We keep meeting club flyers who have outgrown their first model and want to fly by video link. I'd like us to make them a twin-boom fixed-wing FPV plane, fully equipped, about 6,000 a year. One person throws it by hand and brings it down on rough grass, so it must still fly at 40 km/h with a payload aboard. Nothing on the plane, spinning or fixed, may block the camera's view ahead.

The flying mass should be 830 g, plus up to 150 g of the owner's own gear. I want nine minutes in the air from an 11.1 V pack, drawing no more than 130 W. Owners already have packs of up to 140 x 45 x 25 mm with XT60 plugs and will swap between them, so they need a way to rebalance it without adding lead. Each half of the wing has to stand 16 N of lift and each fin 4 N from the side. It flies outdoors from -5 to 45 °C. It also has to go in a small car: span no more than 1.4 m, and the tail must come off and pack no thicker than 50 mm.

We're foam moulders, as you know. Our foam comes out at 150 g/L and won't fill anything thinner than 3 mm, so bear both in mind from the start.

The designer's answer:

**What the brief settles**

Mass is the hard target. Our foam is heavy for an aeroplane, so every foam piece has to justify its thickness. The load cases are 16 N of lift on each wing half, 4 N sideways on each fin, a belly landing, and a stalled servo. In the sums below x runs forward from the wing's trailing edge, y to the left and z up from the belly, in mm.

**1. Propeller behind the pod, between the booms**

A nose propeller would sweep across the camera's view. Two motors on the wing would keep the view clear but add a second motor and controller, about 86 g. One pusher leaves the nose free.
- The propeller is 158 mm across and the booms stand 170 mm off centre, so its tips clear the tubes by 170 - 6 - 79 = 85 mm.
- A 22-series motor of 1400 rpm/V gives about 0.0068 N m per ampere. At an estimated 10 A that is 0.068 N m, against 0.08 N m rated. The controller is a 30 A unit.
- The blades follow the thrower's hand: at 8 m/s they pass it 0.03 s after it lets go. So a launch switch in the throttle lead holds the motor still until 0.5 s after it feels the throw. The arm's swing takes about 0.25 s of that, so the plane is then 8 × 0.25 = 2 m away. The switch arms only when the pack is plugged in, since one that armed again in a glide could lock the motor. The owner must therefore plug in afresh for every throw. Its delay must be tested with a payload aboard, since 8 m/s is below the 8.9 m/s stall and the plane sinks until the motor pulls. Its trigger must be tested too: closing the canopy or a jolt in the hand mustn't free the motor.

**2. A wing sized for the throw**

About 0.13 m² would just fly at 40 km/h, but nobody throws that fast. I take 1238 mm span and 0.21 m². With payload, at 1.13 kg and a lift coefficient of 1.1, it stalls at √(2 × 11.1 / (1.225 × 0.21 × 1.1)) = 8.9 m/s, or 32 km/h.

**3. Shells, because solid foam is too heavy**

A solid wing would weigh about 0.21 m² × 12 mm × 150 g/L = 380 g, nearly half the flying mass. So the wing is a 3.2 mm shell with ribs and stringers, closed below by a 2 mm foam sheet. The pod is a 3.7 mm shell with three frames. Its floor is 6 mm thick where it lands, and the last 17 mm of the nose is solid round the camera, to crush before the battery does.

**4. One carbon tube carries the wing**

The foam can't take the bending alone. A 10 x 9 mm tube, 760 mm long, is glued along its whole length. The bolts stand 36 mm off centre and the lift acts at y = 315, so the moment is 16 × 279 = 4,460 N mm. Over a section modulus of 33.8 mm³ that is 132 MPa, and rolled carbon tube usually bears over 400. Four M4 nylon bolts hold the wing through ASA cups that stand on plywood nut plates, so tightening them doesn't crush the foam.

**5. A tail that comes off and lies flat**

Glued booms would be lighter but couldn't be packed. Each 12 x 11 mm carbon boom is gripped at both ends by a slit ASA collar with an M2.5 screw.
- A 4 N fin load, 370 mm behind the front collar, puts 1,480 / 49.9 = 30 MPa in the tube.
- Friction alone would hold the booms with an estimated 100 N at 0.06 N m on the screw, and with nothing once that screw works loose. So an M2 screw through the side of each collar pins the boom. Its tip ends 0.3 mm inside the tube, 0.7 mm clear of the elevator's lead. The two front pins come out to take the tail off.
- At the edge of a pin's hole the fin load gives about 3 × 30 = 90 MPa, less than the spar's 132 MPa. If the grip fails, a jolt of 20 times gravity on the 120 g tail puts 12 N on each front pin, or 12 / (2 × 0.5) = 12 MPa on the tube's wall.
- The fins fold inwards on 2 mm carbon pins. The folded tail measures 38 mm from collar lug to shoe.
- An M2 screw holds each fin upright. It sees 4 × 64.5 / 20.2 = 13 N.

**6. Control surfaces on tape**

A bending foam hinge would have to be about 1 mm thick, and ours fills only to 3 mm. Ailerons and elevator are therefore separate pieces on two strips of 0.05 mm polyester tape, with a 23° bevel for 20° of throw.
- I estimate 0.04 N m from the air and 0.008 N m from the tape. With a 13.5 mm servo arm and a 15 mm lever at the surface, the servo gives 0.043 N m, against 0.06 N m rated.
- The ailerons turn the plane, so the rudders stay fast. Their outlines are scored for owners who want to cut them free.

**7. Balance by sliding the battery**

The pack sits on a plywood tray between two slotted rails. A thumb screw locks it anywhere in 20 mm of trim travel. Moving a 185 g pack by 20 mm shifts the balance by 185 × 20 / 980 = 3.8 mm. A bridge in the tray's slot ends this travel. To go further, up to 70 mm for a payload, the owner has to take the screw out and use the second slot, so it can't happen by accident.

**8. Leads and heat**

- The XT60 pair feeds the controller, whose regulator supplies 5 V to the receiver and servos.
- Aileron leads lie in open grooves under the wing. The elevator's lead runs through the right boom to a connector under the wing, so the tail unplugs.
- The video transmitter runs hot. It stands on the left rail's ear, in the air from the left inlet and clear of the foam, behind a 1 A fuse.
- Air leaves through the firewall, past the motor.

**How each family is made**

- Foam: moulded. The pod splits on its centre plane, and its belly and deck lean 1.5° so that each half leaves the mould. Trailing edges are 3 mm.
- Wing soles: die-cut from sheet, because 2 mm is below what we can mould.
- Collars, shoes and cups: injection-moulded ASA, for sun and weather. Boom bores are drilled to 12.1 mm after moulding, since a long core needs taper.
- Horns and backing plates: moulded PA6. Propeller: glass-filled PA6.
- Firewall, rails, tray and plates: laser-cut plywood, 2 and 3 mm, located by tabs and slots.
- Pushrods: bent stainless wire.
- Bought: carbon tubes and strips, motor, controller, launch switch, servos, radio and video units, battery, screws and magnets. The booms are drilled for their pins.

**Assembly and service**

1. Glue firewall and nut plates into the left pod half, tape in the camera, glue in the rail-and-tray cradle, then close the pod.
2. Screw in the motor.
3. Join the wing panels on the spar. Add soles, cups, sockets, ailerons and servos, and bolt the wing on.
4. Build the tail on its booms, slide it into the wing, tighten the collars, screw in the boom pins and plug in its lead.
5. Fit the electronics through the canopy opening, then the propeller, battery and canopy.

The canopy slides forward, which draws its tongue out of the pod and parts a pair of magnets. Boards sit on tape and come out through its opening.

**Check against the brief**

- View ahead: met. The lens looks out of the nose tip: it ends at x = 454.5, and the foam, flared away round it, at 455.
- 40 km/h with payload: met by calculation, 32 km/h.
- Throw by one person: not shown. 8 m/s is below the stall even without a payload, 8.2 m/s at 980 g. The height lost before the motor pulls has to be worked out; if it's too much, the wing must grow.
- 830 g: **missed**. I estimate 951 g, and about 980 g with glue and leads. The foam's density is the cause. Losing 150 g means 150 / 150 = 1 L less foam, with walls already near 3 mm: will you accept at least 980 g, or buy in lighter foam?
- 150 g payload: there is room behind a 105 mm pack, but the longest pack leaves only 30 mm of tray; to be tested.
- Nine minutes: 2.2 Ah × 0.8 / 10.8 A gives 9.8 minutes; to be tested.
- 130 W: **missed** at full throttle on a fresh pack. 11.1 V × 10.8 A = 120 W, but at 12.6 V even the same current makes 136 W. The folding propeller must draw less; to be tested.
- Packs up to 140 x 45 x 25 mm: there is room. The opening is 115 mm long at the sill, so the longest must come out tilted; to be tested.
- Rebalancing without lead: met for the 185 g pack by calculation. The plane balances at x = 120 to 124, and at 125 with the payload and the tray right back, always ahead of its neutral point at 104 to 109; heavier packs to be tested.
- 16 N a side: the spar is sound on paper. The shell beyond its end at y = 380 needs a proof load.
- 4 N a fin: about 0.4 MPa in the foam above the shoe; to be tested.
- Span: met, 1238 mm of 1,400. Packed tail: met, 38 mm of 50.
- 6,000 a year: moulded and cut parts suit it, but the hours of gluing have yet to be worked out.
- -5 to 45 °C: to be tested, above all the video transmitter standing still. Owners should plug in just before launch.

Weak spots, all still open:
- Landing on rough grass is **missed** for the propeller. A blade pointing straight down reaches 0.5 mm below the belly, so the motor must be stopped before touchdown and a blade may still strike. A folding propeller must replace the fixed one. Its hub has to be designed, with pins for an estimated 160 N of pull from each blade at 13,000 rpm, and its current has to be measured.
- The thin shells dent easily, and horns and fin shoes would yield under a hard knock. Horns and shoes must be thickened, and the belly needs a tough film.

**Blades that can strike the grass**

The folding propeller isn't yet in the model that follows. It holds up the release, and so do the tests of the launch switch's delay and trigger.

design.py (build123d, millimetres) builds the pieces and their assembly, and ends with product, the parts list, where each made piece names the folder of its shop programs. Part 1 of 3:

FILE: design.py
"""Twin-boom pusher FPV plane, 1238 mm span: foam pod, wing and tail on two carbon booms."""

import functools
import math
from bisect import bisect
from itertools import accumulate

from build123d import *


# x runs forward from the wing's trailing edge at the booms, y to the left tip, z up from the belly.
DRAFT = 1  # moulded walls, degrees
CORE_DRAFT = 0.6  # long cores, whose bores are drilled out after moulding
GLUE = 0.1  # bond line
PLAY = 0.2  # moulded and laser-cut fits
GRIP = 0.02  # press fits in plastic
PLY, THICK_PLY = 2, 3
FAR = 100  # reach of a cut that runs out

# The foam weighs 150 g/L, four times as much as EPO beads: to come near the flying mass, pod and wing are thin shells
POD_WALL, WING_WALL, RIB_T, SOLE_T = 3.7, 3.2, 3.2, 2
EDGE = 3  # trailing edges, as thin as the foam fills

# Pod. Rows: x, half width, bottom, top, fullness above, fullness below
POD_ROWS = [
    (-34, 32, 41, 128, 2.6, 3), (-5, 46, 17, 126, 2.8, 3.5), (25, 61, 2, 117, 3.4, 5), (60, 68, 0, 109, 4.6, 6),
    (120, 69, 0, 109, 5, 6), (190, 69, 0, 108, 4.6, 6), (260, 70, 0, 110, 3.6, 5.6), (320, 72, 0, 112, 2.9, 5),
    (368, 71, 2, 109, 2.5, 4.2), (407, 63, 6, 99, 2.2, 3.6), (431, 50, 13, 87, 2.1, 3.2), (446, 32, 23, 75, 2, 2.7),
    (453, 16, 35, 62, 2, 2.2), (455, 4, 44, 52, 2, 2)]
POD_TAIL, POD_NOSE, POD_SIDE = POD_ROWS[0][0], POD_ROWS[-1][0], POD_ROWS[5][1]
POD_SECTIONS = 34
POD_LEAN = 1.5  # draft of belly and deck from the centre seam
CANOPY_Z, CANOPY_X, CANOPY_RAKE = 74, 312, 38  # sill, its rear end, slope of the rear seam
CANOPY_GAP, CANOPY_TRAVEL = 0.6, 22
SCORE, SCORE_DEPTH = 2, 1.4  # lines of the pre-cut hatches
HATCH_X, HATCH_Z, HATCH_R = (55, 197), (34, 87), 4
BELLY_X, BELLY_RINGS = 192, (76, 56)  # gimbal and camera hatches
GRIP_X, GRIP_RADII, GRIP_FLOOR = 170, (42, 20), 55
INLET_AT, INLET_RADII, INLET_FLOOR = (427, 40), (14, 4.5), 20
ROOM_X, BULKHEAD_X = (-18, 438), 0  # the nose ahead of the room is solid, and crushes before the battery does
FLOOR_X, FLOOR_Z = (35, 238), 6  # the belly is thicker where it lands
FRAMES_X, FRAME_Y, FRAME_Z, FRAME_R = (100, 150, 236), 56, 12, 16  # ribs across the belly and up the sides
PORT_Z, PORT_FLARE = 52, 40
LIP, LIP_H = 442.5, 9  # finger notch under the canopy's front edge
SHELF_X, SHELF_Z = 427, 68  # under the canopy's magnet
PEGS = [(-22, 115), (-25, 45), (100, 6.5), (236, 102.5), (300, 6.5), (412, 14)]
PEG_D, PEG_H, PEG_DRAFT = 5, 4, 5
MAGNET_X, MAGNET_D, MAGNET_H = 434.5, 8, 2
TONGUE_X, TONGUE_W, TONGUE_Z = (275, 312), 24, 101

# Motor and its firewall
THRUST_Z = 78.5
WELL_HALF, WELL_Z, WELL_R = 21, (55, 104), 8
FIREWALL_X, FIREWALL_HALF, FIREWALL_Z = -9, 25, (51, 97)
DUCT_HALF, DUCT_Z = 20, (57, 94.5)
AIR_HOLE_D, AIR_HOLE_Y, SHAFT_HOLE_D = 7, 16, 10
LEAD_SLOT, LEAD_DROP = (13, 5), 17.5
MOUNT_T, MOUNT_PCD, MOUNT_ARM = 2.5, 35, 8  # cross mount; its screws enter the motor by 3.5, the most it allows
MOTOR_HOLES = [(8, 0), (-8, 0), (0, 9.5), (0, -9.5)]  # mates the 16 x 19 M3 cross of 22-series motors
MOTOR_D, MOTOR_H, MOTOR_BASE_D, MOTOR_BASE_T = 28, 25, 26, 4.5
STATOR_D, STATOR_H, STATOR_SLOTS, MOTOR_SHAFT = 22, 12, 12, 4
MOTOR_BEARING, BEARING_TUBE = (9, 4), 11  # 684 size
ADAPTER_D, ADAPTER_H, STUD_D, STUD_H = 12, 15.5, 5, 17
SPINNER_D, SPINNER_H = 10, 16

# Propeller. Rows: radius, chord, thickness; the section is in parts of chord and thickness
PROP_PITCH, PROP_POSE, BLADE_STEEPEST = 102, 39, 36
HUB_D, HUB_H = 13, 8
BLADE_ROWS = [(4, 9, 4), (14, 13, 3.2), (25, 18, 2.6), (38, 20, 2.2), (51, 18, 1.8), (63, 14, 1.5), (73, 9, 1.3), (79, 3.5, 1.2)]
BLADE_SECTION = [(0.15, 0.62), (-0.2, 0.5), (-0.44, 0.26), (-0.5, 0), (-0.44, -0.22),
                 (-0.2, -0.33), (0.15, -0.38), (0.4, -0.3), (0.5, 0), (0.4, 0.36)]

# Wing. Rows: y, leading edge, trailing edge, rise of the sole at each, thickness, arch
WING_Z = 101  # the flat sole
WING_ROWS = [(0, 182, -5, 0, 0, 18, 0), (55, 182, -5, 0, 0, 18, 0), (556, 179.5, 22, 0, 0, 16, 0)]
TIP_ROWS = [WING_ROWS[-1], (566, 177.5, 22, 0.8, 0.2, 15.5, 0), (578, 173, 21, 2.8, 1, 15, 0), (592, 166, 19, 6, 2.5, 14, 0.3),
            (603, 155, 16, 10, 5, 12.5, 0.6), (612, 142, 13, 15, 8, 10, 1), (619, 122, 9, 21, 11, 6, 1.5)]
AIRFOIL = [  # flat-soled, in per cent: of the chord; top and sole, of the thickness
    (0, 32, 32), (1, 49, 16), (3.5, 67, 5), (7.5, 82, 0), (13, 93, 0), (20, 100, 0), (30, 99, 0), (45, 85, 0), (60, 63, 0), (80, 31, 0), (100, 0, 0)]
FLAT_FROM = 3  # row of AIRFOIL at which the sole is flat
ROOT_NOSE, ROOT_TAIL = WING_ROWS[0][1:3]
HUMP_X = (ROOT_TAIL - 1, 55)
HUMP_POCKET = (0, 36), (RIB_T, 33)  # cored from below
FAIRING_ROWS = [  # x, half width, bottom, top
    (-1, 16, 83, 121), (25, 20, 82, 124), (55, 21, 84, 125), (80, 20, 88, 125), (100, 16, 96, 122), (114, 7, 106, 115)]
FAIRING_BLEND = 10
SPAR_D, SPAR_BORE, SPAR_L = 10, 9, 760
SPAR_X, SPAR_Z = 120, WING_Z + SOLE_T + SPAR_D / 2  # it lies on the soles
SPAR_BED, SPAR_SOCKET = 2, 14  # it is glued so deep into a ridge along the top shell, and so far into a block at each end
LIFT_Y = 315  # where a panel's lift is taken to act
SOLE_NOSE, SOLE_TAIL, SOLE_TIP = 167.5, 26, 555  # one sheet covers spar and bays
SOLE_ROOT, SOLE_NOTCH = (61, 50), [(85, 22), (115, 8)]  # x, half width: round the rear bolts, round the fairing
RIBS_Y, BOOM_RIB, STRINGER_X = (SPAR_L / 2 + 2, 468), 16, 68  # with the spar and the groove's walls they leave no bay wider than 55
LEAD_GROOVE = [(112.5, 42, 2.5), (112.5, 170, 2.5), (101, 195, 1.8), (101, 322, 1.8)]  # x, y, half width; open, from the pod to the aileron servo
GROOVE_DEPTH, PLUG_WAY, TROUGH_X = 6, 9.4, 96  # the tail's plug comes out of its boom socket into a trough in the nose of the fairing
DRAINS, DRAIN_D = [(110, 255), (110, 303), (145, 211)], 3
SERVO_BLISTER, SERVO_BLISTER_H, SERVO_BLISTER_SLOPE = ((14, 57), (-41, 1)), 4, 15  # from the aileron's horn
BOLT_Y, BOLTS = 36, [(158, 118), (50, 110)]  # x, top of the cup
CUP_D, CUP_BOWL, CUP_DEPTH = 20, 14, 4.5
CUP_STEM, CUP_WALL, CUP_H = 7.5, 1.3, 22
NUT_PLATE, RETAINER = (14, 100), 12.5

THROW, BEVEL = 20, 23
HINGE_GAP, END_GAP = 1.2, 1.2
TAPE_W, TAPE_RISE, TAPE_T = 16, 6, 0.05  # two strips that slip on their soft adhesive: at full throw they take 0.008 N m of a servo's 0.06, and the air 0.04
AILERON_AT, AILERON_SWEEP, AILERON_L, AILERON_HORN = (49, 233), 3.3, 276, 120
STRIP_T, STRIP_H, STRIP_Z = 0.8, 6, 0.5  # carbon stiffeners
HORN_BASE, HORN_T, HORN_X, HORN_SCREW_Y = (10, 13), 1.5, -13, 4
HORN_HOLE_X, HORN_HOLES, HORN_TIP_R = -2, (10, 12.5, 15), 2.2
HORN_SEAT, HORN_POST_D, HORN_PILOT = 5, 4.2, 1.8  # the seat is the foam between horn and plate
LINK_L, LINK_HOLE = 43, 1.5
ROD_D, ROD_THREAD, ROD_THREAD_L = 1.4, 1.6, 7
ROD_CRANK, ROD_BEND, ROD_TAIL = 4.4, 1.4, 5
CLEVIS_L, CLEVIS_W, CLEVIS_H, CLEVIS_FORK, CLEVIS_PIN = 16, 4.6, 3.6, 9, 1.4

# 9 g servo: the output shaft is its z axis, and the ears' underside its z = 0
SERVO_L, SERVO_W, SERVO_UP, SERVO_DOWN, SERVO_AXIS = 22.8, 12.2, 6.8, 15.9, 6.1
SERVO_EARS, SERVO_EAR_T, SERVO_EAR_PITCH = 32.3, 2.5, 27.8
SERVO_COLLAR, SERVO_COLLAR_H, SERVO_IDLER, SPLINE_D = 11.6, 4, 5.6, 4.8
ARM_Z, ARM_T, ARM_REACH, ARM_HOLES, ARM_HUB = 14.25, 1.5, 16, (8.5, 11, 13.5), 7.2
SERVO_MID, SERVO_LEAD_Z, SERVO_LEAD_X = SERVO_AXIS - SERVO_L / 2, 4 - SERVO_DOWN, SERVO_AXIS + 3.5
SERVO_PLAY, ARM_ROOM, LEAD_ROOM = 0.3, (22, 5), 6
AILERON_SERVO_Z, ELEVATOR_SERVO_Z = 2, 2.5  # output axis above the hinge

# Booms and clamps
BOOM_Y, BOOM_Z, BOOM_END = 170, 102, -407
BOOM_D, BOOM_BORE, BOOM_L = 12, 11, 435
BOOM_TRAVEL = 53  # pushed home for the car, the plane is 854 long
SLEEVE_D, SLEEVE_BORE, COLLAR_D, COLLAR_L = 14.3, 12.1, 15.5, 23
SLIT = 1.4  # still open when the widest bore grips the thinnest boom; a little further, the tips of the lugs meet and prop each other
LUG_BACK, LUG_DROP, LUG_D, LUG_HALF, LUG_SEAT, LUG_WEB = (12, 17), 12.5, 8.5, 6, 3.6, 7.5
SIGHT_D, SIGHT_BEYOND = 3, 3.5  # hole in the top of each collar, past its screw
BOOM_PIN_SEAT = 10.2  # of a boom pin's head, from the boom's axis: the tip ends 0.3 inside the bore, clear of the elevator's lead
SOCKET_MOUTH, SOCKET_FLOOR = -20, BOOM_END + BOOM_L + BOOM_TRAVEL
SOCKET_END, KEEL, DRILL_POINT = SOCKET_FLOOR + 3, (1.6, 4), 118
FITTING_X, LEAF_X = (-406, -321), (-403, -349)
LEAF_T, LEAF_REACH = 1.2, (26, 15)  # lower and upper leaf, from the boom's axis

# Tailplane
TAIL_Z, TAIL_T, TAIL_HALF = 99, 7, BOOM_Y - SLEEVE_D / 2 - PLAY
TAIL_NOSE, TAIL_NOSE_L, TAIL_HINGE, TAIL_END = -345, 24, -414, -446
ELEVATOR_HALF = (159, 146)  # at the hinge and the trailing edge
ELEVATOR_HORN, ELEVATOR_FLAT = 17, 5
TAIL_GROOVE_X, TAIL_GROOVE_HALF, TAIL_GROOVE = -393, 138, (3.6, 3)  # width, depth; its left half is for a rudder servo's lead
BLISTER_X, BLISTER_Y, BLISTER_H = (-401, -351), (-28, 30), 7.2
BLISTER_SLOPE, BLISTER_R = 25, (9, 3)

# Fins and their folding shoes
FIN_Z, FIN_NOSE = (116, 261), (-340, -390)  # at the root and the tip
FIN_T, FIN_TIP_T, FIN_NOSE_L, FIN_END = 6, 4.5, 9, -452
RUDDER_X, RUDDER_TOP, RUDDER_FLAT, RUDDER_PAD = -427, 241, 6, ((-16, -7), 10)
RUDDER_Z = (FIN_Z[0] + RUDDER_TOP) / 2
RUDDER_GROOVE, RUDDER_WEB = 5, 3  # the web is as thin as the foam fills
FIN_POCKET = [(-400, 143), (-368, 143), (-368, 160), (-363, 160), (-363, 166), (-377, 166), (-377, 178), (-394, 178), (-394, 166), (-400, 166)]
FIN_SCORE, FIN_SCORE_DEPTH = 1.5, 1.1
PIN_Z, PIN_D, PIN_L = 114, 2, 60
KNUCKLE_D, KNUCKLE_X, KNUCKLE_L = 5.5, (-405, -345), 12.5
SHOE_X, SHOE_Z, SHOE_T, SHOE_SETBACK = -403, (118, 139), 1.2, 4
SHOE_HALF = FIN_T / 2 + GLUE + SHOE_T
SHOE_HOLES, SHOE_HOLE_D = [(-389, 125), (-363, 125)], 2.5
SKIRT_Y, SKIRT_Z, SKIRT_T = 7.7, (91, 106), 1.8
SKIRT_HOLES = [((-401, 94), 1.5), ((-385, 102.5), 2.5)]  # place, diameter
LOCK_AT, LOCK_BOSS = (-377, 93.8), 6.4

# Plywood inside the pod
RAIL_X, RAIL_Y, RAIL_Z = (192, 388), 34, (27, 40)
EAR_LAP = 5  # of the video transmitter's ear, over the rail's front end
BRACKET_X, BRACKET_T = FRAMES_X[-1], 5
TRAY_X, TRAY_Z, TRAY_NOSE = (266, 441), 33, (404, 16)  # clear for packs of up to 140 x 45 x 25
TRAY_TRAVEL, TRIM_TRAVEL, TRIM_BRIDGE = 70, 20, 3  # past its trim travel the tray goes only with the thumb screw taken out, for a payload
TRAY_TABS, DECK_TABS, LOCK_PLATE_TAB, TAB = (268, 370), (334, 368), 284, 12
TRAY_WINDOWS, TRAY_WINDOW_W, PAYLOAD_X = [(272, 292), (298, 328), (404, 424)], 24, 295
STOP_X, STOP_HALF, STOP_H, STOP_TABS = 435.5, 23, 27, (4, 12)
DECK_X, DECK_HALF, DECK_Z, DECK_LEDGE_Y = (328, 386), 61.5, RAIL_Z[0] - PLY, 54
DECK_WINDOW, DECK_VENT = (42, 54), (30, 12)
LOCK_PLATE_X, LOCK_PLATE_Y, THUMB_AT = (281, 316), -18, (308, -27)

# The plane balances on its spar or up to 5 ahead: at x = 124 as drawn, 120 at the end of the tray's trim travel,
# and 125 with the payload and the tray right back. Its neutral point lies at x = 104 to 109.

# Bought electrics. Sizes: length, width, height
BATTERY = (105, 34, 25)
BATTERY_X = STOP_X - BATTERY[0] / 2
PAD, PAD_X = (45, 25, 2), 357  # hook-and-loop tape under the pack
STRAP_X, STRAP_W, STRAP_T, STRAP_SLOT = 392, 16, 1.2, 8
DECK_SIDE_Y = 49.5  # speed controller on the left and receiver on the right, each behind an air inlet
ESC, ESC_X = (46, 25, 9), 358
RECEIVER, RECEIVER_X, CHANNELS = (42, 22, 12), 360, 6
LAUNCH_SWITCH, LAUNCH_SWITCH_AT = (20, 12, 5), (325, -RAIL_Y - PLY, sum(RAIL_Z) / 2)  # on edge outside the right rail, in the throttle lead
WHIP, DIPOLE, DIPOLE_RISE = (1.2, 31), (4, 26), 60  # aerials for 2.4 and 5.8 GHz: across, length
SERVO_PLUG, PLUG_FLOOR, PLUG_PIN, PIN_PITCH = (7.8, 2.5, 14), 4, 0.64, 2.54  # mates 2.54 mm servo plugs
TAIL_CONNECTOR, TAIL_CONNECTOR_DEPTH, TAIL_CONNECTOR_AT = (4, 10.3, 20), 10, (-112, 103)  # on edge in the right wing's groove: y, z
XT60, XT60_NOSE, XT60_PITCH, XT60_AT = (8.5, 15.6, 8.2), 7, 7.2, (328, 47, 60)  # on leads of 100 mm, to lift out over the sill
VTX, VTX_AT = (28, 20, 6), (403, RAIL_Y + PLY, INLET_AT[1])  # on edge on the left rail's ear: it runs hot, so its fins stand in the inlet's air, clear of the foam
FUSE, FUSE_AT = (3.5, 10), (372, 39, 44)
CAMERA, LENS, CAMERA_X = (11, 14, 14), (8, 5), 444
SERVO_WIRE, PHASE_WIRE, POWER_WIRE = 1, 2, 3.2  # across one core
BULLET_D, BULLET_L, BULLET_X, PHASE_PITCH = 4.6, 20, 312, 5.2

# Screws: thread, length, head across, head height; nuts: thread, across flats, height
WING_BOLT, THUMB_SCREW = (4, 25, 8, 3.1), (4, 40, 12, 9)
FIREWALL_SCREW, MOTOR_SCREW = (3, 10, 5.6, 2.4), (3, 6, 6.7, 1.86)
CLAMP_SCREW, HORN_SCREW, LOCK_SCREW = (2.5, 10, 4.5, 2.5), (2.2, 6.5, 4.2, 1.8), (2, 5, 4, 1.6)
NUT_M4, NUT_M3, NUT_M25 = (4, 7, 3.2), (3, 5.5, 2.4), (2.5, 5, 2)
LOCK_NUT_H = 4  # M3, over the nylon insert
INSERT, WASHER, SPACER = (2, 3, 4), (5.3, 10, 1), (4.2, 7, 30)  # inside, outside, height
PITCH = {1.6: 0.35, 2: 0.4, 3: 0.5, 4: 0.7, 5: 0.8}

SIDES = (1, -1)  # left, right
LOW = (Align.CENTER, Align.CENTER, Align.MIN)
HIGH = (Align.CENTER, Align.CENTER, Align.MAX)


# ---------------------------------------------------------------- outlines and bodies

def tan(degrees):
    return math.tan(math.radians(degrees))


def about(middle, size):
    return middle - size / 2, middle + size / 2


def wider(span, by):
    return span[0] - by, span[1] + by


def polygon(points, radius=0):
    with BuildSketch() as outline:
        Polygon(*points, align=None)
        if radius:
            fillet(outline.vertices(), radius)
    face = outline.face()
    return face if face.normal_at().Z > 0 else -face


def rectangle(u, v, radius=0):
    return polygon([(u[0], v[0]), (u[1], v[0]), (u[1], v[1]), (u[0], v[1])], radius)


def hexagon(flats):
    with BuildSketch() as outline:
        RegularPolygon(flats / 2, 6, major_radius=False)
    return outline.face()


def block(x, y, z):
    return Solid.make_box(x[1] - x[0], y[1] - y[0], z[1] - z[0], Plane((x[0], y[0], z[0])))


def drawn(outline, start, end, plane=Plane.XY, draft=DRAFT):
    """The outline drawn from start to end along the plane's normal; it narrows by the draft on its way."""
    way = Vector(0, 0, abs(end - start))
    solid = Solid.extrude_taper(outline, way, draft) if draft else Solid.extrude(outline, way)
    return plane.offset(start).location * (solid if end > start else solid.mirror(Plane.XY))


def post(at, d, start, end, plane=Plane.XY, draft=0):
    """A round boss or bore along the plane's normal, d across at its start."""
    seat = Plane(plane.from_local_coords((*at, start)), x_dir=plane.x_dir, z_dir=plane.z_dir * (end - start))
    length = abs(end - start)
    return Solid.make_cone(d / 2, d / 2 - length * tan(draft), length, seat) if draft else Solid.make_cylinder(d / 2, length, seat)


def oval(at, radii, start, end, plane):
    """A drafted elliptic recess."""
    ends = [(start, 0), (end, abs(end - start) * tan(2 * DRAFT))]
    return Solid.make_loft([plane.offset(h).location * Pos(*at) * Wire(Edge.make_ellipse(radii[0] - less, radii[1] - less)) for h, less in ends])


def scored(outline, width, start, end, plane, draft=2 * DRAFT):
    """A narrow drafted groove just inside the outline."""
    slope = abs(end - start) * tan(draft)
    island = Face(outline.outer_wire().offset_2d(slope - width, kind=Kind.INTERSECTION))
    return drawn(outline, start, end, plane, draft) - drawn(island, end, start, plane, draft)


def even(rows, count):
    """Rows at even steps, on curves that pass through the given ones and never overshoot them."""
    steps = [math.hypot(b[0] - a[0], max(abs(v - u) for u, v in zip(a[1:4], b[1:4]))) for a, b in zip(rows, rows[1:])]
    rates = [[(v - u) / h for u, v in zip(a, b)] for a, b, h in zip(rows, rows[1:], steps)]
    slopes = [rates[0], *([2 * p * q / (p + q) if p * q > 0 else 0 for p, q in zip(a, b)] for a, b in zip(rates, rates[1:])), rates[-1]]
    out = []
    for i in range(count):
        s, k = i * sum(steps) / (count - 1), 0
        while k < len(steps) - 1 and s > steps[k]:
            s, k = s - steps[k], k + 1
        t, h = s / steps[k], steps[k]
        out.append([(1 + 2 * t) * (1 - t) ** 2 * a + t * (1 - t) ** 2 * h * p + t * t * (3 - 2 * t) * b + t * t * (t - 1) * h * q
                    for a, b, p, q in zip(rows[k], rows[k + 1], slopes[k], slopes[k + 1])])
    return out


def pod_section(x, half, z0, z1, above, below, points=20):
    """The right half of a section across the pod; belly and deck lean away from the centre seam."""
    fine = []
    for k in range(401):
        turn = math.pi * k / 400
        power = 2 / (below if k < 200 else above)
        out = half * math.sin(turn) ** power if 0 < k < 400 else 0
        high = ((z1 - z0) / 2 - out * tan(POD_LEAN)) * math.copysign(abs(math.cos(turn)) ** power, -math.cos(turn))
        fine.append(Vector(x, -out, (z0 + z1) / 2 + high))
    run = [0, *accumulate((b - a).length for a, b in zip(fine, fine[1:]))]
    spots = [(bisect(run, s := run[-1] * k / points) - 1, s) for k in range(1, points)]
    through = [fine[0], *(fine[i] + (fine[i + 1] - fine[i]) * ((s - run[i]) / (run[i + 1] - run[i])) for i, s in spots), fine[-1]]
    ways = [Vector(0, way, tan(POD_LEAN)).normalized() * (run[-1] / points) for way in (-1, 1)]
    return Wire([Edge.make_spline(through, ways, parameters=list(range(points + 1)), scale=False), Edge.make_line(fine[-1], fine[0])])


@functools.cache
def pod_skin():
    return Solid.make_loft([pod_section(*row) for row in even(POD_ROWS, POD_SECTIONS)])


@functools.cache
def pod_inside(depth):
    """The right half of what lies so deep under the skin."""
    rows, sections = even(POD_ROWS, POD_SECTIONS), []
    for before, (x, half, z0, z1, *fullness), after in zip([rows[0], *rows], rows, rows[1:]):
        side, belly, deck = (depth * math.hypot(1, (after[k] - before[k]) / (after[0] - before[0])) for k in (1, 2, 3))
        sections.append(pod_section(x, half - side, z0 + belly, z1 - deck, *(n + (n - 2) * depth / 25 for n in fullness)))
    return Solid.make_loft(sections)


def airfoil(y, nose, tail, nose_rise, tail_rise, thick, arch):
    """Points of a wing section from nose to tail: its top and its sole."""
    def point(u, high):
        return Vector(nose + (tail - nose) * u, y, WING_Z + nose_rise + (tail_rise - nose_rise) * u + 4 * arch * u * (1 - u) + high)
    return ([point(u / 100, thick * top / 100 + EDGE * (u / 100) ** 0.5 * (u / 100 + 1) / 2) for u, top, _ in AIRFOIL],
            [point(u / 100, thick * sole / 100) for u, _, sole in AIRFOIL])


def wing_section(row):
    top, sole = airfoil(*row)
    steps = [math.sqrt(u) for u, _, _ in AIRFOIL]
    front = Edge.make_spline(sole[FLAT_FROM:0:-1] + top, parameters=[-s for s in steps[FLAT_FROM:0:-1]] + steps)
    back = Edge.make_spline(sole[:FLAT_FROM - 1:-1], parameters=[-u for u, _, _ in AIRFOIL[:FLAT_FROM - 1:-1]])
    return Wire([front, Edge.make_line(top[-1], sole[-1]), back])


def tip_rows():
    return even(TIP_ROWS, 10)


@functools.cache
def wing_taper():
    return Solid.make_loft([wing_section(row) for row in WING_ROWS[1:]], ruled=True)


@functools.cache
def wing_straight():
    return Solid.extrude(Face(wing_section(WING_ROWS[0])), (0, WING_ROWS[1][0], 0)).fuse(wing_taper())


@functools.cache
def wing_skin():
    """The left panel with its curled tip, its boom fairing and its half of the hump ahead of the motor."""
    fairing = [Plane((x, BOOM_Y, (z0 + z1) / 2), x_dir=(0, 0, -1), z_dir=(1, 0, 0)).location * Wire(Edge.make_ellipse((z1 - z0) / 2, half))
               for x, half, z0, z1 in even(FAIRING_ROWS, 10)]
    with BuildPart() as skin:
        add(wing_straight())
        add(Solid.make_loft([wing_section(row) for row in tip_rows()]))
        add(Solid.make_loft(fairing))
        seam = [edge for edge in skin.edges(Select.NEW) if edge.center().Z > WING_Z + EDGE]
        fillet(max(seam, key=lambda edge: edge.length), FAIRING_BLEND)
        add((pod_skin() & block(HUMP_X, (-FAR, 1), (WING_Z + EDGE / 2, WING_Z + FAR))).mirror(Plane.XZ))
    return skin.part


def flipped(part):
    """The same piece for the other side."""
    with BuildPart() as other:
        add(part.mirror(Plane.XZ))
    return other.part


# ---------------------------------------------------------------- where things stand

def aileron_hinge(side, along=0):
    """On the hinge line, along from its inner end: x forward, y along the hinge, z up."""
    return Pos(AILERON_AT[0], side * AILERON_AT[1], WING_Z) * Rot(0, 0, -side * AILERON_SWEEP) * Pos(0, side * along, 0)


def linkage(hinge, out, up, horn_z, horn_hole, servo_z):
    """Places of a servo, arm, rod and horn. hinge: at the horn; out: the way of the servo's shaft along y; up: the way of horn and arm along z."""
    pin = Vector(HORN_HOLE_X, 0, horn_z + up * horn_hole)
    tip_z = servo_z + up * ARM_HOLES[-1]
    tip = Vector(pin.X + math.sqrt(LINK_L ** 2 - (tip_z - pin.Z) ** 2), 0, tip_z)
    servo = Plane((tip.X, -out * ARM_Z, servo_z), x_dir=(1, 0, 0), z_dir=(0, out, 0)).location
    turned = Rot(0 if up > 0 else 180, 0, 0)
    rod = Plane(pin, x_dir=tip - pin, z_dir=(tip - pin).cross(Vector(0, out, 0))).location
    return dict(hinge=hinge, servo=hinge * servo, arm=hinge * servo * Rot(0, 0, 0 if out * up < 0 else 180), rod=hinge * rod,
                horn=hinge * Pos(0, 0, horn_z) * turned, pin=(hinge * Pos(pin)).position, tip=(hinge * Pos(tip)).position,
                axis=Plane(hinge).y_dir, servo_x=tip.X)


AILERONS = {side: linkage(aileron_hinge(side, AILERON_HORN), side, -1, 0, HORN_HOLES[2], AILERON_SERVO_Z) for side in SIDES}
ELEVATOR = linkage(Pos(TAIL_HINGE, ELEVATOR_HORN, TAIL_Z), 1, 1, HORN_SEAT, HORN_HOLES[0], ELEVATOR_SERVO_Z)
LINKS = [AILERONS[1], AILERONS[-1], ELEVATOR]
AFT = Plane((FIREWALL_X, 0, THRUST_Z), x_dir=(0, -1, 0), z_dir=(-1, 0, 0)).location  # on the firewall, z toward the propeller
MOTOR_AT = AFT * Pos(0, 0, MOUNT_T) * Rot(0, 0, 45)
PROP_SEAT = MOTOR_H + ADAPTER_H
MOUNT_HOLES = [(a * MOUNT_PCD / math.sqrt(8), b * MOUNT_PCD / math.sqrt(8)) for a in SIDES for b in SIDES]
TRAY_TOP, DECK_TOP = TRAY_Z + PLY, DECK_Z + PLY
BATTERY_Z = TRAY_TOP + PAD[2]
LUGS_X = (SOCKET_MOUTH + LUG_BACK[0], FITTING_X[1] - LUG_BACK[1])
SIGHTS_X = (LUGS_X[0] + SIGHT_BEYOND, LUGS_X[1] - SIGHT_BEYOND)


# ---------------------------------------------------------------- pod

def canopy_outline(gap=0):
    rear = CANOPY_X + gap
    return polygon([(rear, CANOPY_Z), (POD_NOSE + 10, CANOPY_Z), (POD_NOSE + 10, CANOPY_Z + FAR), (rear - FAR * tan(CANOPY_RAKE), CANOPY_Z + FAR)])


def pod_seats():
    """Canopy sill and wing saddle, open from above."""
    nose = [(p.X, p.Z) for p in airfoil(*WING_ROWS[0])[1][FLAT_FROM:0:-1]] + [(ROOT_NOSE + 0.5, WING_Z + 4)]
    rear, top = HUMP_X[0] - 0.5, CANOPY_Z + FAR
    with BuildSketch() as saddle:
        with BuildLine():
            Spline(*nose, tangents=[(1, 0), (1, 1)])
            Polyline(nose[-1], (nose[-1][0] + 2, top), (rear - 2, top), (rear, WING_Z), nose[0])
        make_face()
    return [drawn(canopy_outline(), -1, FAR, Plane.XZ, 0), drawn(saddle.face(), -1, FAR, Plane.XZ, 0)]


def pod_recesses():
    """Hatch line, finger grip and air inlet in the right side, and the notch under the canopy's lip."""
    notch = polygon([(LIP, CANOPY_Z + 1), (LIP, CANOPY_Z - LIP_H / 3), (POD_NOSE + 1, CANOPY_Z - LIP_H), (POD_NOSE + 1, CANOPY_Z + 1)])
    return [scored(rectangle(HATCH_X, HATCH_Z, HATCH_R), SCORE, POD_SIDE + 1, GRIP_FLOOR, Plane.XZ, DRAFT) - pod_inside(SCORE_DEPTH),
            oval((GRIP_X, 0), GRIP_RADII, POD_SIDE + 1, GRIP_FLOOR, Plane.XZ),
            oval(INLET_AT, INLET_RADII, POD_SIDE + 1, INLET_FLOOR, Plane.XZ),
            drawn(notch, 2 * INLET_FLOOR, -1, Plane.XZ)]


def belly_rings():
    rings = [post((BELLY_X, 0), d, -1, POD_WALL, draft=DRAFT) - post((BELLY_X, 0), d - 2 * SCORE, -1, POD_WALL, draft=-DRAFT) for d in BELLY_RINGS]
    return [(ring & block(about(BELLY_X, FAR), (-FAR, 0), about(0, FAR))) - pod_inside(SCORE_DEPTH) for ring in rings]


def nut_plate_z(top):
    return top - CUP_H - THICK_PLY, top - CUP_H


def tongue_pad():
    return block(wider(TONGUE_X, RIB_T + 1), about(0, TONGUE_W + 2 * (RIB_T + 1)), (TONGUE_Z - 1, TONGUE_Z + FAR))


def tongue_seat():
    return block(wider(TONGUE_X, 0.5), about(0, TONGUE_W + 2 * PLAY), (TONGUE_Z - 2, TONGUE_Z + PLY))


def pod_room():
    """The hollow of the right half, less all that stands in from its wall."""
    def bulkhead(x, z=(0, 2 * FAR)):
        return block(x, about(0, 2 * FAR), z)

    def bracket(x, z, reach):
        return drawn(rectangle(wider(x, 1), wider(z, RIB_T + 1), 2), POD_SIDE + 5, reach + 0.5, Plane.XZ)

    def frame(x):
        opening = polygon([(-FRAME_Y, FRAME_Z + 1), (FRAME_Y, FRAME_Z - 1), (FRAME_Y, 2 * FAR), (-FRAME_Y, 2 * FAR)], FRAME_R)
        return bulkhead(about(x, RIB_T), (0, WING_Z + 5)) - drawn(opening, *about(x, 2 * RIB_T), Plane.YZ, 0)

    hatch_back = rectangle(wider(HATCH_X, RIB_T), wider(HATCH_Z, RIB_T), HATCH_R + RIB_T)
    pads = [
        bulkhead((POD_TAIL - 1, ROOM_X[0])), bulkhead((ROOM_X[1], POD_NOSE)),
        bulkhead((POD_TAIL, BULKHEAD_X), (FIREWALL_Z[0] - POD_WALL, 2 * FAR)),  # round the firewall
        bulkhead((SOLE_NOSE + 2, ROOT_NOSE + POD_WALL + 1), (WING_Z - RIB_T, 2 * FAR)),  # under the wing's nose
        bulkhead(FLOOR_X, (0, FLOOR_Z)), *[frame(x) for x in FRAMES_X], bulkhead((SHELF_X, POD_NOSE), (SHELF_Z, 2 * FAR)),
        scored(hatch_back, SCORE + 2 * RIB_T, POD_SIDE + 1, GRIP_FLOOR, Plane.XZ, 0) - pod_inside(SCORE_DEPTH + RIB_T),  # behind the hatch line
        oval((GRIP_X, 0), [r + POD_WALL for r in GRIP_RADII], POD_SIDE + 1, GRIP_FLOOR - POD_WALL, Plane.XZ),  # behind the grip
        *[post(at, PEG_D + 2 * RIB_T + 1, -1, PEG_H + RIB_T + 1, Plane.XZ) for at in PEGS],
        *[bracket(about(x, NUT_PLATE[0] + 2 * RIB_T), nut_plate_z(top), BOLT_Y + RETAINER / 2) for x, top in BOLTS],
        bracket(about(BRACKET_X, BRACKET_T), RAIL_Z, RAIL_Y), block(DECK_X, (-FAR, -DECK_LEDGE_Y), (DECK_Z - RIB_T, DECK_Z)), tongue_pad()]
    with BuildPart() as room:
        add(pod_inside(POD_WALL))
        for pad in pads:
            add(pad, mode=Mode.SUBTRACT)
    return room.part


def motor_well():
    """Sunk into the rear face, down to the firewall."""
    def rim(x, half, z):
        corners = [(-half, z[0] + 1), (half, z[0] - 1), (half, z[1] + 1), (-half, z[1] - 1)]
        return Plane.YZ.offset(x).location * polygon(corners, WELL_R).outer_wire()
    return Solid.make_loft([rim(POD_TAIL - 1, WELL_HALF + 1, WELL_Z), rim(FIREWALL_X + 1, WELL_HALF, (WELL_Z[0] + 1, FIREWALL_Z[1] - 2))], ruled=True)


def slot(x, z, depth):
    """Open to the centre seam, and so deep into the right half."""
    lean = (depth + 1) * tan(DRAFT / 2)
    return drawn(rectangle(wider(x, lean), wider(z, lean)), -1, depth, Plane.XZ, DRAFT / 2)


def pod_slots():
    """Seats of the plywood, and the air's way to the motor."""
    return [slot((FIREWALL_X, FIREWALL_X + THICK_PLY + PLY), FIREWALL_Z, FIREWALL_HALF + PLAY),
            slot((FIREWALL_X + PLY, BULKHEAD_X + 1), DUCT_Z, DUCT_HALF),
            *[slot(about(x, NUT_PLATE[0]), nut_plate_z(top), NUT_PLATE[1] / 2 + PLAY) for x, top in BOLTS],
            slot(RAIL_X, RAIL_Z, RAIL_Y + PLY), tongue_seat()]


def nose_seats():
    """In the solid nose: the camera with its port and lead, the magnet, and the tip of the tray."""
    face, rear, bore = CAMERA_X + CAMERA[0] / 2, ROOM_X[1] - 1, LENS[0] + 2 * PLAY
    flare = face + LENS[1] / 2
    return [slot((rear, face), about(PORT_Z, CAMERA[2]), CAMERA[1] / 2 + GLUE),
            post((0, PORT_Z), bore, CAMERA_X, flare, Plane.YZ) + post((0, PORT_Z), bore, flare, POD_NOSE + 1, Plane.YZ, -PORT_FLARE),
            slot((rear, ROOM_X[1] + 3), about(PORT_Z, 4), STOP_HALF + 5),
            post((MAGNET_X, 0), MAGNET_D + 2 * GLUE, CANOPY_Z - MAGNET_H, CANOPY_Z + 1),
            slot((rear, TRAY_X[1] + 1), wider((TRAY_Z, TRAY_TOP), 1), TRAY_NOSE[1] + 3)]


def pod_pegs(grown=0):
    """Pegs on the right half, and grown by the bond line their sockets in the left."""
    return [post(at, PEG_D + 2 * grown, 0, -PEG_H - 3 * grown, Plane.XZ, PEG_DRAFT) for at in PEGS]


@functools.cache
def pod_shell():
    with BuildPart() as shell:
        add(pod_skin())
        for cut in (pod_room(), *pod_seats(), motor_well(), *pod_slots(), *nose_seats(), *pod_recesses(), *belly_rings()):
            add(cut, mode=Mode.SUBTRACT)
    return shell.part


def make_pod_right():
    with BuildPart() as half:
        add(pod_shell())
        add(pod_pegs())
    return half.part


def make_pod_left():
    with BuildPart() as half:
        add(flipped(pod_shell()))
        add(pod_pegs(GLUE), mode=Mode.SUBTRACT)
    return half.part


def make_canopy():
    """A tongue under its rear end and a pair of magnets hold it; a finger under its front lip lifts it off them."""
    magnet_pad = block((SHELF_X, POD_NOSE), about(0, MAGNET_D + 2 * (RIB_T + GLUE)), (CANOPY_Z - 1, CANOPY_Z + FAR))
    with BuildPart() as canopy:
        add(pod_skin())
        add(pod_inside(POD_WALL) - tongue_pad() - magnet_pad, mode=Mode.SUBTRACT)
        add(drawn(canopy_outline(CANOPY_GAP), -1, FAR, Plane.XZ, 0), mode=Mode.INTERSECT)
        add(post((MAGNET_X, 0), MAGNET_D + 2 * GLUE, CANOPY_Z - 1, CANOPY_Z + MAGNET_H), mode=Mode.SUBTRACT)
        add(tongue_seat(), mode=Mode.SUBTRACT)
        mirror(about=Plane.XZ)
    return canopy.part


# ---------------------------------------------------------------- wing

def servo_outline(servo_x):
    """Room for a servo on its side, with its ears, arm and lead; in its linkage's frame, the shaft along +y."""
    case_x, ears_x = (about(servo_x + SERVO_MID, length + 2 * SERVO_PLAY) for length in (SERVO_L, SERVO_EARS))
    with BuildSketch() as room:
        add(rectangle(case_x, wider((-ARM_Z - SERVO_DOWN, -ARM_Z + SERVO_UP + SERVO_COLLAR_H), SERVO_PLAY)))
        add(rectangle(ears_x, wider((-ARM_Z, -ARM_Z + SERVO_EAR_T), SERVO_PLAY)))
        add(rectangle(about(servo_x, ARM_ROOM[0]), (-ARM_Z + SERVO_UP + 2, ARM_ROOM[1])))
        add(rectangle((case_x[1] - 1, ears_x[1] + 1), (-ARM_Z - SERVO_DOWN - LEAD_ROOM, -ARM_Z + SERVO_LEAD_Z + 3)))
    return room.face()


def socket_bore(start=SOCKET_MOUTH):
    """In the fairing, for the boom socket and its keel, and on to the trough for the tail's plug."""
    keel = block((start, SOCKET_END), about(BOOM_Y, KEEL[0] + 2 * PLAY), (BOOM_Z, BOOM_Z + SLEEVE_D / 2 + KEEL[1] + 3 * PLAY))
    return post((BOOM_Y, BOOM_Z), SLEEVE_D + 2 * GLUE, start, SOCKET_END, Plane.YZ).fuse(keel, post((BOOM_Y, BOOM_Z), PLUG_WAY - 0.4, 0, TROUGH_X, Plane.YZ))


def spar_channel():
    """Through the ribs and along the ridge in which the spar is bedded."""
    half = SPAR_D / 2 + GLUE
    with BuildSketch() as section:
        Polygon((-half - 0.3, WING_Z), (half + 0.3, WING_Z), (half, SPAR_Z), (-half, SPAR_Z), align=None)
        with Locations((0, SPAR_Z)):
            Circle(half)
    return Pos(SPAR_X, 0, 0) * drawn(section.face(), 1, -SPAR_L / 2 - 0.4, Plane.XZ, 0)


def sole_outline(grown=0):
    """Plan of the sheet under the left panel; it stays ahead of the rear bolt and the fairing, and reaches the aileron's hinge."""
    def behind(y):
        return AILERON_AT[0] + HINGE_GAP / 2 + STRIP_T + GLUE + (y - AILERON_AT[1]) * tan(AILERON_SWEEP), y
    outer, inner = ([(x, BOOM_Y + s * half) for x, half in SOLE_NOTCH] for s in SIDES)
    plan = polygon([(SOLE_NOSE, 0), (SOLE_NOSE, SOLE_TIP), behind(SOLE_TIP), behind(outer[0][1]), *outer, *inner[::-1],
                    (SOLE_TAIL, inner[0][1]), (SOLE_TAIL, SOLE_ROOT[1]), SOLE_ROOT, (SOLE_ROOT[0], 0)])
    return Face(plan.outer_wire().offset_2d(grown, kind=Kind.INTERSECTION)) if grown else plan


def groove_outline(rows=LEAD_GROOVE, grown=0):
    return polygon([(x + s * (half + grown), y) for s in SIDES for x, y, half in rows[::s]])


def at_aileron_horn(outline):
    """From the left linkage's frame into the wing's plan."""
    return Pos(0, 0, -WING_Z) * AILERONS[1]["hinge"] * outline


def aileron_servo_outline():
    return at_aileron_horn(servo_outline(AILERONS[1]["servo_x"]))


def servo_blister():
    """Stands out through the sheet, round the aileron servo."""
    base = rectangle(*(wider(span, SOLE_T * tan(SERVO_BLISTER_SLOPE)) for span in SERVO_BLISTER), 5)
    return AILERONS[1]["hinge"] * drawn(base, SOLE_T, -SERVO_BLISTER_H, draft=SERVO_BLISTER_SLOPE)


def wing_bays():
    """Under the hump, and under the top shell between ribs, stringers and the spar's bed."""
    chord, end, (x, y, half) = (ROOT_TAIL, ROOT_NOSE), SPAR_L / 2, LEAD_GROOVE[0]
    (back, front), (inner, _) = SERVO_BLISTER
    housing = rectangle((back - RIB_T, front + 2 * RIB_T), (inner - RIB_T, ARM_ROOM[1] + RIB_T))  # it reaches the spar
    walls = [*(rectangle(chord, about(at, RIB_T)) for at in (BOLT_Y, *RIBS_Y)), rectangle(chord, about(BOOM_Y, BOOM_RIB)),
             rectangle(about(STRINGER_X, RIB_T), (BOLT_Y, BOOM_Y)), rectangle(about(SPAR_X, RIB_T), (RIBS_Y[0], SOLE_TIP)),
             rectangle((x - half - RIB_T, x - half), (BOLT_Y, BOOM_Y)), groove_outline(LEAD_GROOVE[1:], RIB_T),
             rectangle(about(SPAR_X, SPAR_D + 2 * RIB_T + 1), (end - SPAR_SOCKET, RIBS_Y[0])), at_aileron_horn(housing)]
    with BuildSketch() as plan:
        add(sole_outline(-RIB_T))
        add(walls, mode=Mode.SUBTRACT)
        with Locations((BOLTS[0][0], BOLT_Y)):
            Circle(CUP_D / 2 + RIB_T, mode=Mode.SUBTRACT)
    bed = block(about(SPAR_X, SPAR_D - 0.4), (-1, end), (SPAR_Z + SPAR_D / 2 - SPAR_BED, WING_Z + FAR))
    shell = Pos(0, 0, -WING_WALL) * wing_straight() - bed
    hump = drawn(rectangle(*HUMP_POCKET, 4), WING_Z - 1, WING_Z + 30) & pod_inside(POD_WALL).mirror(Plane.XZ)
    return [hump, *(drawn(bay, WING_Z, WING_Z + FAR, draft=0) & shell for bay in plan.faces())]


def wing_pockets():
    """Open below: the spar's channel, the servo's pocket, the groove that the leads are pressed into, and the trough."""
    low, top = WING_Z - 2 * GROOVE_DEPTH, WING_Z + GROOVE_DEPTH
    return [spar_channel(), drawn(aileron_servo_outline(), low, WING_Z + AILERON_SERVO_Z + SERVO_W / 2, draft=0),
            drawn(groove_outline(), low, top, draft=0), block((TROUGH_X, SPAR_X), about(BOOM_Y, PLUG_WAY), (low, top))]


def cup_seat(x, top):
    at, bowl = (x, BOLT_Y), top - CUP_DEPTH - CUP_WALL
    return post(at, CUP_D + 1, top + 8, top - CUP_WALL, draft=2).fuse(
        post(at, CUP_BOWL + 2 * PLAY, top, bowl, draft=DRAFT), post(at, CUP_STEM + 3 * PLAY, top, WING_Z - 1, draft=DRAFT / 2))


@functools.cache
def make_wing_left():
    bay = rectangle((-FAR, HINGE_GAP / 2 + STRIP_T + GLUE), (-END_GAP, AILERON_L + END_GAP))
    with BuildPart() as panel:
        add(wing_skin())
        add(aileron_hinge(1) * drawn(bay, 14, -1, draft=DRAFT / 2), mode=Mode.SUBTRACT)
        add(drawn(sole_outline(PLAY), WING_Z - 1, WING_Z + SOLE_T, draft=0), mode=Mode.SUBTRACT)
        add(servo_blister())
        for cut in (*wing_bays(), socket_bore(), *wing_pockets(), *[cup_seat(*bolt) for bolt in BOLTS]):
            add(cut, mode=Mode.SUBTRACT)
    return panel.part


def make_wing_right():
    return flipped(make_wing_left())


def surface_blank():
    """Side view of what lies behind a hinge: the nose is bevelled for the upward throw."""
    nose = -HINGE_GAP / 2
    return polygon([(nose, -1), (nose, 1), (nose - 19 * tan(BEVEL), 20), (-FAR, 20), (-FAR, -1)])


def horn_seat(y):
    """A flat seat on top of a control surface, and holes for the posts of the backing plate."""
    seat = rectangle(about(HORN_X, HORN_BASE[0] + 1), about(y, HORN_BASE[1] + 1))
    holes = [post((HORN_X, y + s * HORN_SCREW_Y), HORN_POST_D + 2 * PLAY, HORN_SEAT + 1, -1, draft=DRAFT / 2) for s in SIDES]
    return [drawn(seat, 2 * HORN_SEAT + 1, HORN_SEAT), *holes]


@functools.cache
def make_aileron_left():
    with BuildPart() as aileron:
        add(aileron_hinge(1).inverse() * wing_taper())
        add(drawn(surface_blank(), 0, -AILERON_L, Plane.XZ, 0), mode=Mode.INTERSECT)
        add(drawn(rectangle((-FAR, 5), (0.1, AILERON_L - 0.1)), -1, 20), mode=Mode.INTERSECT)
        for cut in horn_seat(AILERON_HORN):
            add(cut, mode=Mode.SUBTRACT)
    return aileron.part


def make_aileron_right():
    return flipped(make_aileron_left())


def make_wing_sole():
    """Die-cut sheet, glued to ribs and spar; turned over, it fits the right panel."""
    window = rectangle(*(wider(span, 1) for span in SERVO_BLISTER))
    with BuildPart() as sole:
        with BuildSketch():
            add(sole_outline())
            add([at_aileron_horn(window), aileron_servo_outline(), groove_outline()], mode=Mode.SUBTRACT)
            for at, d in sole_holes():
                with Locations(at):
                    Circle(d / 2, mode=Mode.SUBTRACT)
        extrude(amount=SOLE_T)
    return sole.part


def sole_holes():
    return [((BOLTS[0][0], BOLT_Y), CUP_STEM + 1.5), *((at, DRAIN_D) for at in DRAINS)]


def hinge_tape(length):
    """Two strips that stick to each other in the gap: one flat under the hinge, one folded into its groove. What would peel the one shears the other."""
    gap, lean = HINGE_GAP / 2, (TAPE_RISE - 1) * tan(BEVEL)
    fold = [(gap, 0), (gap, TAPE_RISE), (gap - TAPE_T, TAPE_RISE), (gap - TAPE_T, TAPE_T), (TAPE_T - gap, TAPE_T), (TAPE_T - gap, 1),
            (TAPE_T - gap - lean, TAPE_RISE), (-gap - lean, TAPE_RISE), (-gap, 1), (-gap, 0)]
    with BuildPart() as tape:
        with BuildSketch(Plane.XZ):
            add([rectangle(about(0, TAPE_W), (-TAPE_T, 0)), polygon(fold)])
        extrude(amount=length / 2, both=True)
    return tape.part


def make_bolt_cup():
    """Spreads a wing bolt's load over the foam; its stem stands on the nut plate."""
    flange, bowl, stem, bore, floor = CUP_D / 2, CUP_BOWL / 2, CUP_STEM / 2, WING_BOLT[0] / 2 + PLAY, -CUP_DEPTH - CUP_WALL
    lean = (CUP_H + floor) * tan(DRAFT)
    with BuildPart() as cup:
        with BuildSketch(Plane.XZ):
            Polygon((bowl - CUP_WALL, 0), (flange, 0), (flange, -CUP_WALL), (bowl, -CUP_WALL), (bowl - 0.2, floor), (stem, floor),
                    (stem - lean, -CUP_H), (bore, -CUP_H), (bore + lean, -CUP_DEPTH), (bowl - CUP_WALL - 0.2, -CUP_DEPTH), align=None)
        revolve(axis=Axis.Z)
        fillet(cup.edges().group_by(Axis.Z)[-1].sort_by(SortBy.RADIUS)[0], 1)
    return cup.part


# ---------------------------------------------------------------- booms and their fittings

def collar_lugs(x):
    """Two lugs under a sleeve along x, for the cross screw at x, and a boss on its left for the boom's pin."""
    with BuildSketch() as lug:
        with Locations((x, -LUG_DROP)):
            Circle(LUG_D / 2)
    web = rectangle(about(x, LUG_WEB), (-LUG_DROP, -BOOM_D / 3))
    pin_boss = post((x, 0), LOCK_BOSS, 0, -BOOM_PIN_SEAT, Plane.XZ, DRAFT)
    return [pin_boss, *(part for s in SIDES for part in (drawn(lug.face(), 0, s * LUG_HALF, Plane.XZ), drawn(web, 0, s * (LUG_HALF - 0.5), Plane.XZ)))]


def collar_holes(x):
    """Screw hole, with the head sunk on the right and the nut trapped on the left. The nut is plain, so that the grip can be felt:
    0.06 N m holds a pull of 100 N."""
    at = (x, -LUG_DROP)
    return [*(post(at, CLAMP_SCREW[0] + 3 * PLAY, s * LUG_HALF, 0, Plane.XZ, DRAFT) for s in SIDES),
            post((x, 0), INSERT[1], -BOOM_PIN_SEAT, 0, Plane.XZ, CORE_DRAFT),  # for the boom pin's insert
            post(at, CLAMP_SCREW[2] + 3 * PLAY, LUG_HALF, LUG_SEAT, Plane.XZ, DRAFT),
            drawn(Pos(*at) * hexagon(NUT_M25[1] + PLAY), -LUG_HALF, -LUG_SEAT, Plane.XZ)]


def collar_slit(mouth, way, down=LUG_DROP + LUG_D):
    """Runs from the mouth, way along x, through the underside of the collar."""
    lean = down * tan(CORE_DRAFT)
    return drawn(rectangle(wider(sorted((mouth - way, mouth + way * COLLAR_L)), lean), wider(about(0, SLIT), lean)), -down, 0, draft=CORE_DRAFT)


def cored_bore(mouth, end):
    """As moulded: a lead-in, and a bore that narrows from the mouth."""
    way = math.copysign(1, end - mouth)
    return post((0, 0), BOOM_D, mouth, end, Plane.YZ, CORE_DRAFT) + post((0, 0), BOOM_D + 1, mouth, mouth + way, Plane.YZ, 45)


def drilled_bore(mouth, end):
    """Sized for the boom after moulding; it ends in the drill's point."""
    radius = SLEEVE_BORE / 2
    with BuildPart() as bore:
        with BuildSketch():
            Polygon((mouth, 0), (end + radius / tan(DRILL_POINT / 2), 0), (end, radius), (mouth, radius), align=None)
        revolve(axis=Axis.X)
    return bore.part

def boom_socket_moulding():
    top = SLEEVE_D / 2 + KEEL[1]
    with BuildPart() as socket:
        add(post((0, 0), SLEEVE_D, SOCKET_MOUTH, SOCKET_END, Plane.YZ))
        chamfer(socket.edges().sort_by(Axis.X)[-1], 0.8)
        add(post((0, 0), COLLAR_D, SOCKET_MOUTH, FAIRING_ROWS[0][0], Plane.YZ))
        keel = polygon([(0, 0), (SOCKET_END - KEEL[1], 0), (SOCKET_END - top, top), (0, top)])
        add(drawn(keel, *about(0, KEEL[0]), Plane.XZ, 0))
        add(collar_lugs(LUGS_X[0]))
        for cut in (cored_bore(SOCKET_MOUTH, SOCKET_END), collar_slit(SOCKET_MOUTH, 1), *collar_holes(LUGS_X[0])):
            add(cut, mode=Mode.SUBTRACT)
    return socket.part


def make_boom_socket():
    """Glued into the wing fairing; with its pin out, the boom slides home in it for the car."""
    with BuildPart() as socket:
        add(boom_socket_moulding())
        add(drilled_bore(SOCKET_MOUTH, SOCKET_FLOOR), mode=Mode.SUBTRACT)
        add(post((SIGHTS_X[0], 0), SIGHT_D, 0, SLEEVE_D), mode=Mode.SUBTRACT)
    return socket.part


def short_knuckles():
    return [(KNUCKLE_X[0], KNUCKLE_X[0] + KNUCKLE_L), (KNUCKLE_X[1] - KNUCKLE_L, KNUCKLE_X[1])]


def pin_seat(x):
    return post((0, PIN_Z - BOOM_Z), PIN_D + GLUE, *x, Plane.YZ)


def tail_fitting_moulding(side):
    """Sleeve on the boom's axis: two leaves hold the tailplane's end, two knuckles the fin's pin."""
    sole, pin = TAIL_Z - BOOM_Z, PIN_Z - BOOM_Z
    with BuildPart() as fitting:
        add(post((0, 0), SLEEVE_D, *FITTING_X, Plane.YZ))
        add(post((0, 0), COLLAR_D, FITTING_X[1] - COLLAR_L, FITTING_X[1], Plane.YZ))
        add(collar_lugs(LUGS_X[1]))
        for z, reach in zip(((sole - LEAF_T - 0.2, sole + 0.1), (sole + TAIL_T - 0.1, sole + TAIL_T + LEAF_T)), LEAF_REACH):
            add(drawn(rectangle(LEAF_X, z), 0, side * reach, Plane.XZ, DRAFT / 2))
        rest = rectangle(about(sum(KNUCKLE_X) / 2, 2), (sole + TAIL_T + 0.5, pin - SHOE_HALF + 0.1))  # the folded fin lies on it
        add(drawn(rest, 0, side * LEAF_REACH[1], Plane.XZ, DRAFT / 2))
        for x in short_knuckles():
            add(post((0, pin), KNUCKLE_D, *x, Plane.YZ))
            add(block(x, about(0, KNUCKLE_D / 2), (BOOM_D / 2, pin)))
        lock = (LOCK_AT[0], LOCK_AT[1] - BOOM_Z)
        add(post(lock, LOCK_BOSS, 0, -side * SKIRT_Y, Plane.XZ, DRAFT))
        for cut in (*[cored_bore(mouth, sum(FITTING_X) / 2) for mouth in FITTING_X], collar_slit(FITTING_X[1], -1), *collar_holes(LUGS_X[1]),
                    pin_seat(wider(KNUCKLE_X, 1)), post(lock, INSERT[1], -side * SKIRT_Y, -side * (SKIRT_Y - INSERT[2] - 1.5), Plane.XZ, CORE_DRAFT)):
            add(cut, mode=Mode.SUBTRACT)
    return fitting.part


def tail_fitting(side):
    with BuildPart() as fitting:
        add(tail_fitting_moulding(side))
        add(drilled_bore(*FITTING_X), mode=Mode.SUBTRACT)
        add(post((SIGHTS_X[1], 0), SIGHT_D, 0, SLEEVE_D), mode=Mode.SUBTRACT)
    return fitting.part


def make_tail_fitting_left():
    return tail_fitting(1)


def make_tail_fitting_right():
    return tail_fitting(-1)


# ---------------------------------------------------------------- tail

def tail_servo_pocket():
    """Open to the top; the lead runs behind the case to a window into its groove, which the plug passes."""
    x, floor, back = ELEVATOR["servo_x"] + SERVO_MID, ELEVATOR_SERVO_Z - SERVO_W / 2, -ARM_Z - SERVO_DOWN
    window = rectangle(about(TAIL_GROOVE_X - TAIL_HINGE, TAIL_GROOVE[0] + 1), (back - PLUG_WAY, back + 0.5))
    way = rectangle((TAIL_GROOVE_X - TAIL_HINGE, x + SERVO_L / 2), (back - LEAD_ROOM, back + 0.5))
    return ELEVATOR["hinge"] * drawn(servo_outline(ELEVATOR["servo_x"]), TAIL_T + 1, floor, draft=0).fuse(
        drawn(way, TAIL_T + 1, 0.5, draft=0), drawn(window, TAIL_T + 1, 0.5, draft=0))


def tail_grooves():
    """Open to the sole, on each side of the blister."""
    x, z = about(TAIL_GROOVE_X, TAIL_GROOVE[0]), (TAIL_Z - BLISTER_H - 1, TAIL_Z + TAIL_GROOVE[1])
    return [block(x, (-TAIL_GROOVE_HALF, ELEVATOR_HORN - ARM_Z - SERVO_DOWN), z), block(x, (BLISTER_Y[1] - 2, TAIL_GROOVE_HALF), z)]


def make_tailplane():
    rear, shoulder, top = TAIL_HINGE + HINGE_GAP / 2 + STRIP_T, TAIL_NOSE - TAIL_NOSE_L, TAIL_Z + TAIL_T
    with BuildPart() as tailplane:
        with BuildSketch(Plane.XZ):
            add(rectangle((rear, shoulder), (TAIL_Z, top)))
            with Locations((shoulder, TAIL_Z + TAIL_T / 2)):
                Ellipse(TAIL_NOSE_L, TAIL_T / 2)
        extrude(amount=TAIL_HALF, both=True)
        add(blister())
        for cut in (tail_servo_pocket(), *tail_grooves()):
            add(cut, mode=Mode.SUBTRACT)
    return tailplane.part


def blister():
    """Under the tailplane, round the servo's pocket."""
    with BuildPart() as swell:
        flare = 2 * tan(BLISTER_SLOPE)
        add(drawn(rectangle(wider(BLISTER_X, flare), wider(BLISTER_Y, flare), BLISTER_R[0]), TAIL_Z + 2, TAIL_Z - BLISTER_H, draft=BLISTER_SLOPE))
        fillet(swell.edges().group_by(Axis.Z)[0], BLISTER_R[1])
    return swell.part


def make_elevator():
    chord = TAIL_HINGE - TAIL_END
    with BuildPart() as elevator:
        add(drawn(polygon([(0, 0), (0, TAIL_T), (-ELEVATOR_FLAT, TAIL_T), (-chord, EDGE), (-chord, 0)]), -TAIL_HALF, TAIL_HALF, Plane.XZ, 0))
        add(drawn(surface_blank(), -TAIL_HALF, TAIL_HALF, Plane.XZ, 0), mode=Mode.INTERSECT)
        plan = polygon([(1, -ELEVATOR_HALF[0]), (1, ELEVATOR_HALF[0]), (-chord - 1, ELEVATOR_HALF[1]), (-chord - 1, -ELEVATOR_HALF[1])])
        add(drawn(plan, -1, TAIL_T + 1), mode=Mode.INTERSECT)
        for cut in horn_seat(ELEVATOR_HORN):
            add(cut, mode=Mode.SUBTRACT)
    return elevator.part


def fin_nose(z):
    return FIN_NOSE[0] + (FIN_NOSE[1] - FIN_NOSE[0]) * (z - FIN_Z[0]) / (FIN_Z[1] - FIN_Z[0])


def fin_section(z, thick):
    shoulder, half, flat = fin_nose(z) - FIN_NOSE_L, thick / 2, RUDDER_X - RUDDER_FLAT
    corners = [(shoulder, half, z), (flat, half, z), (FIN_END, EDGE / 2, z), (FIN_END, -EDGE / 2, z), (flat, -half, z), (shoulder, -half, z)]
    ahead = fin_nose(z) + FIN_NOSE_L / 3
    nose = Edge.make_bezier(corners[-1], (ahead, -half, z), (ahead, half, z), corners[0])
    return Wire([*(Edge.make_line(a, b) for a, b in zip(corners, corners[1:])), nose])


def shoe_outline():
    """Side view of a shoe's cheek; its front follows the fin's leading edge."""
    low, top = SHOE_Z
    with BuildSketch() as cheek:
        add(polygon([(SHOE_X, low), (fin_nose(low) - SHOE_SETBACK, low), (fin_nose(top) - SHOE_SETBACK, top), (SHOE_X, top)]))
        fillet(cheek.vertices().group_by(Axis.Y)[-1], 3)
    return cheek.face()
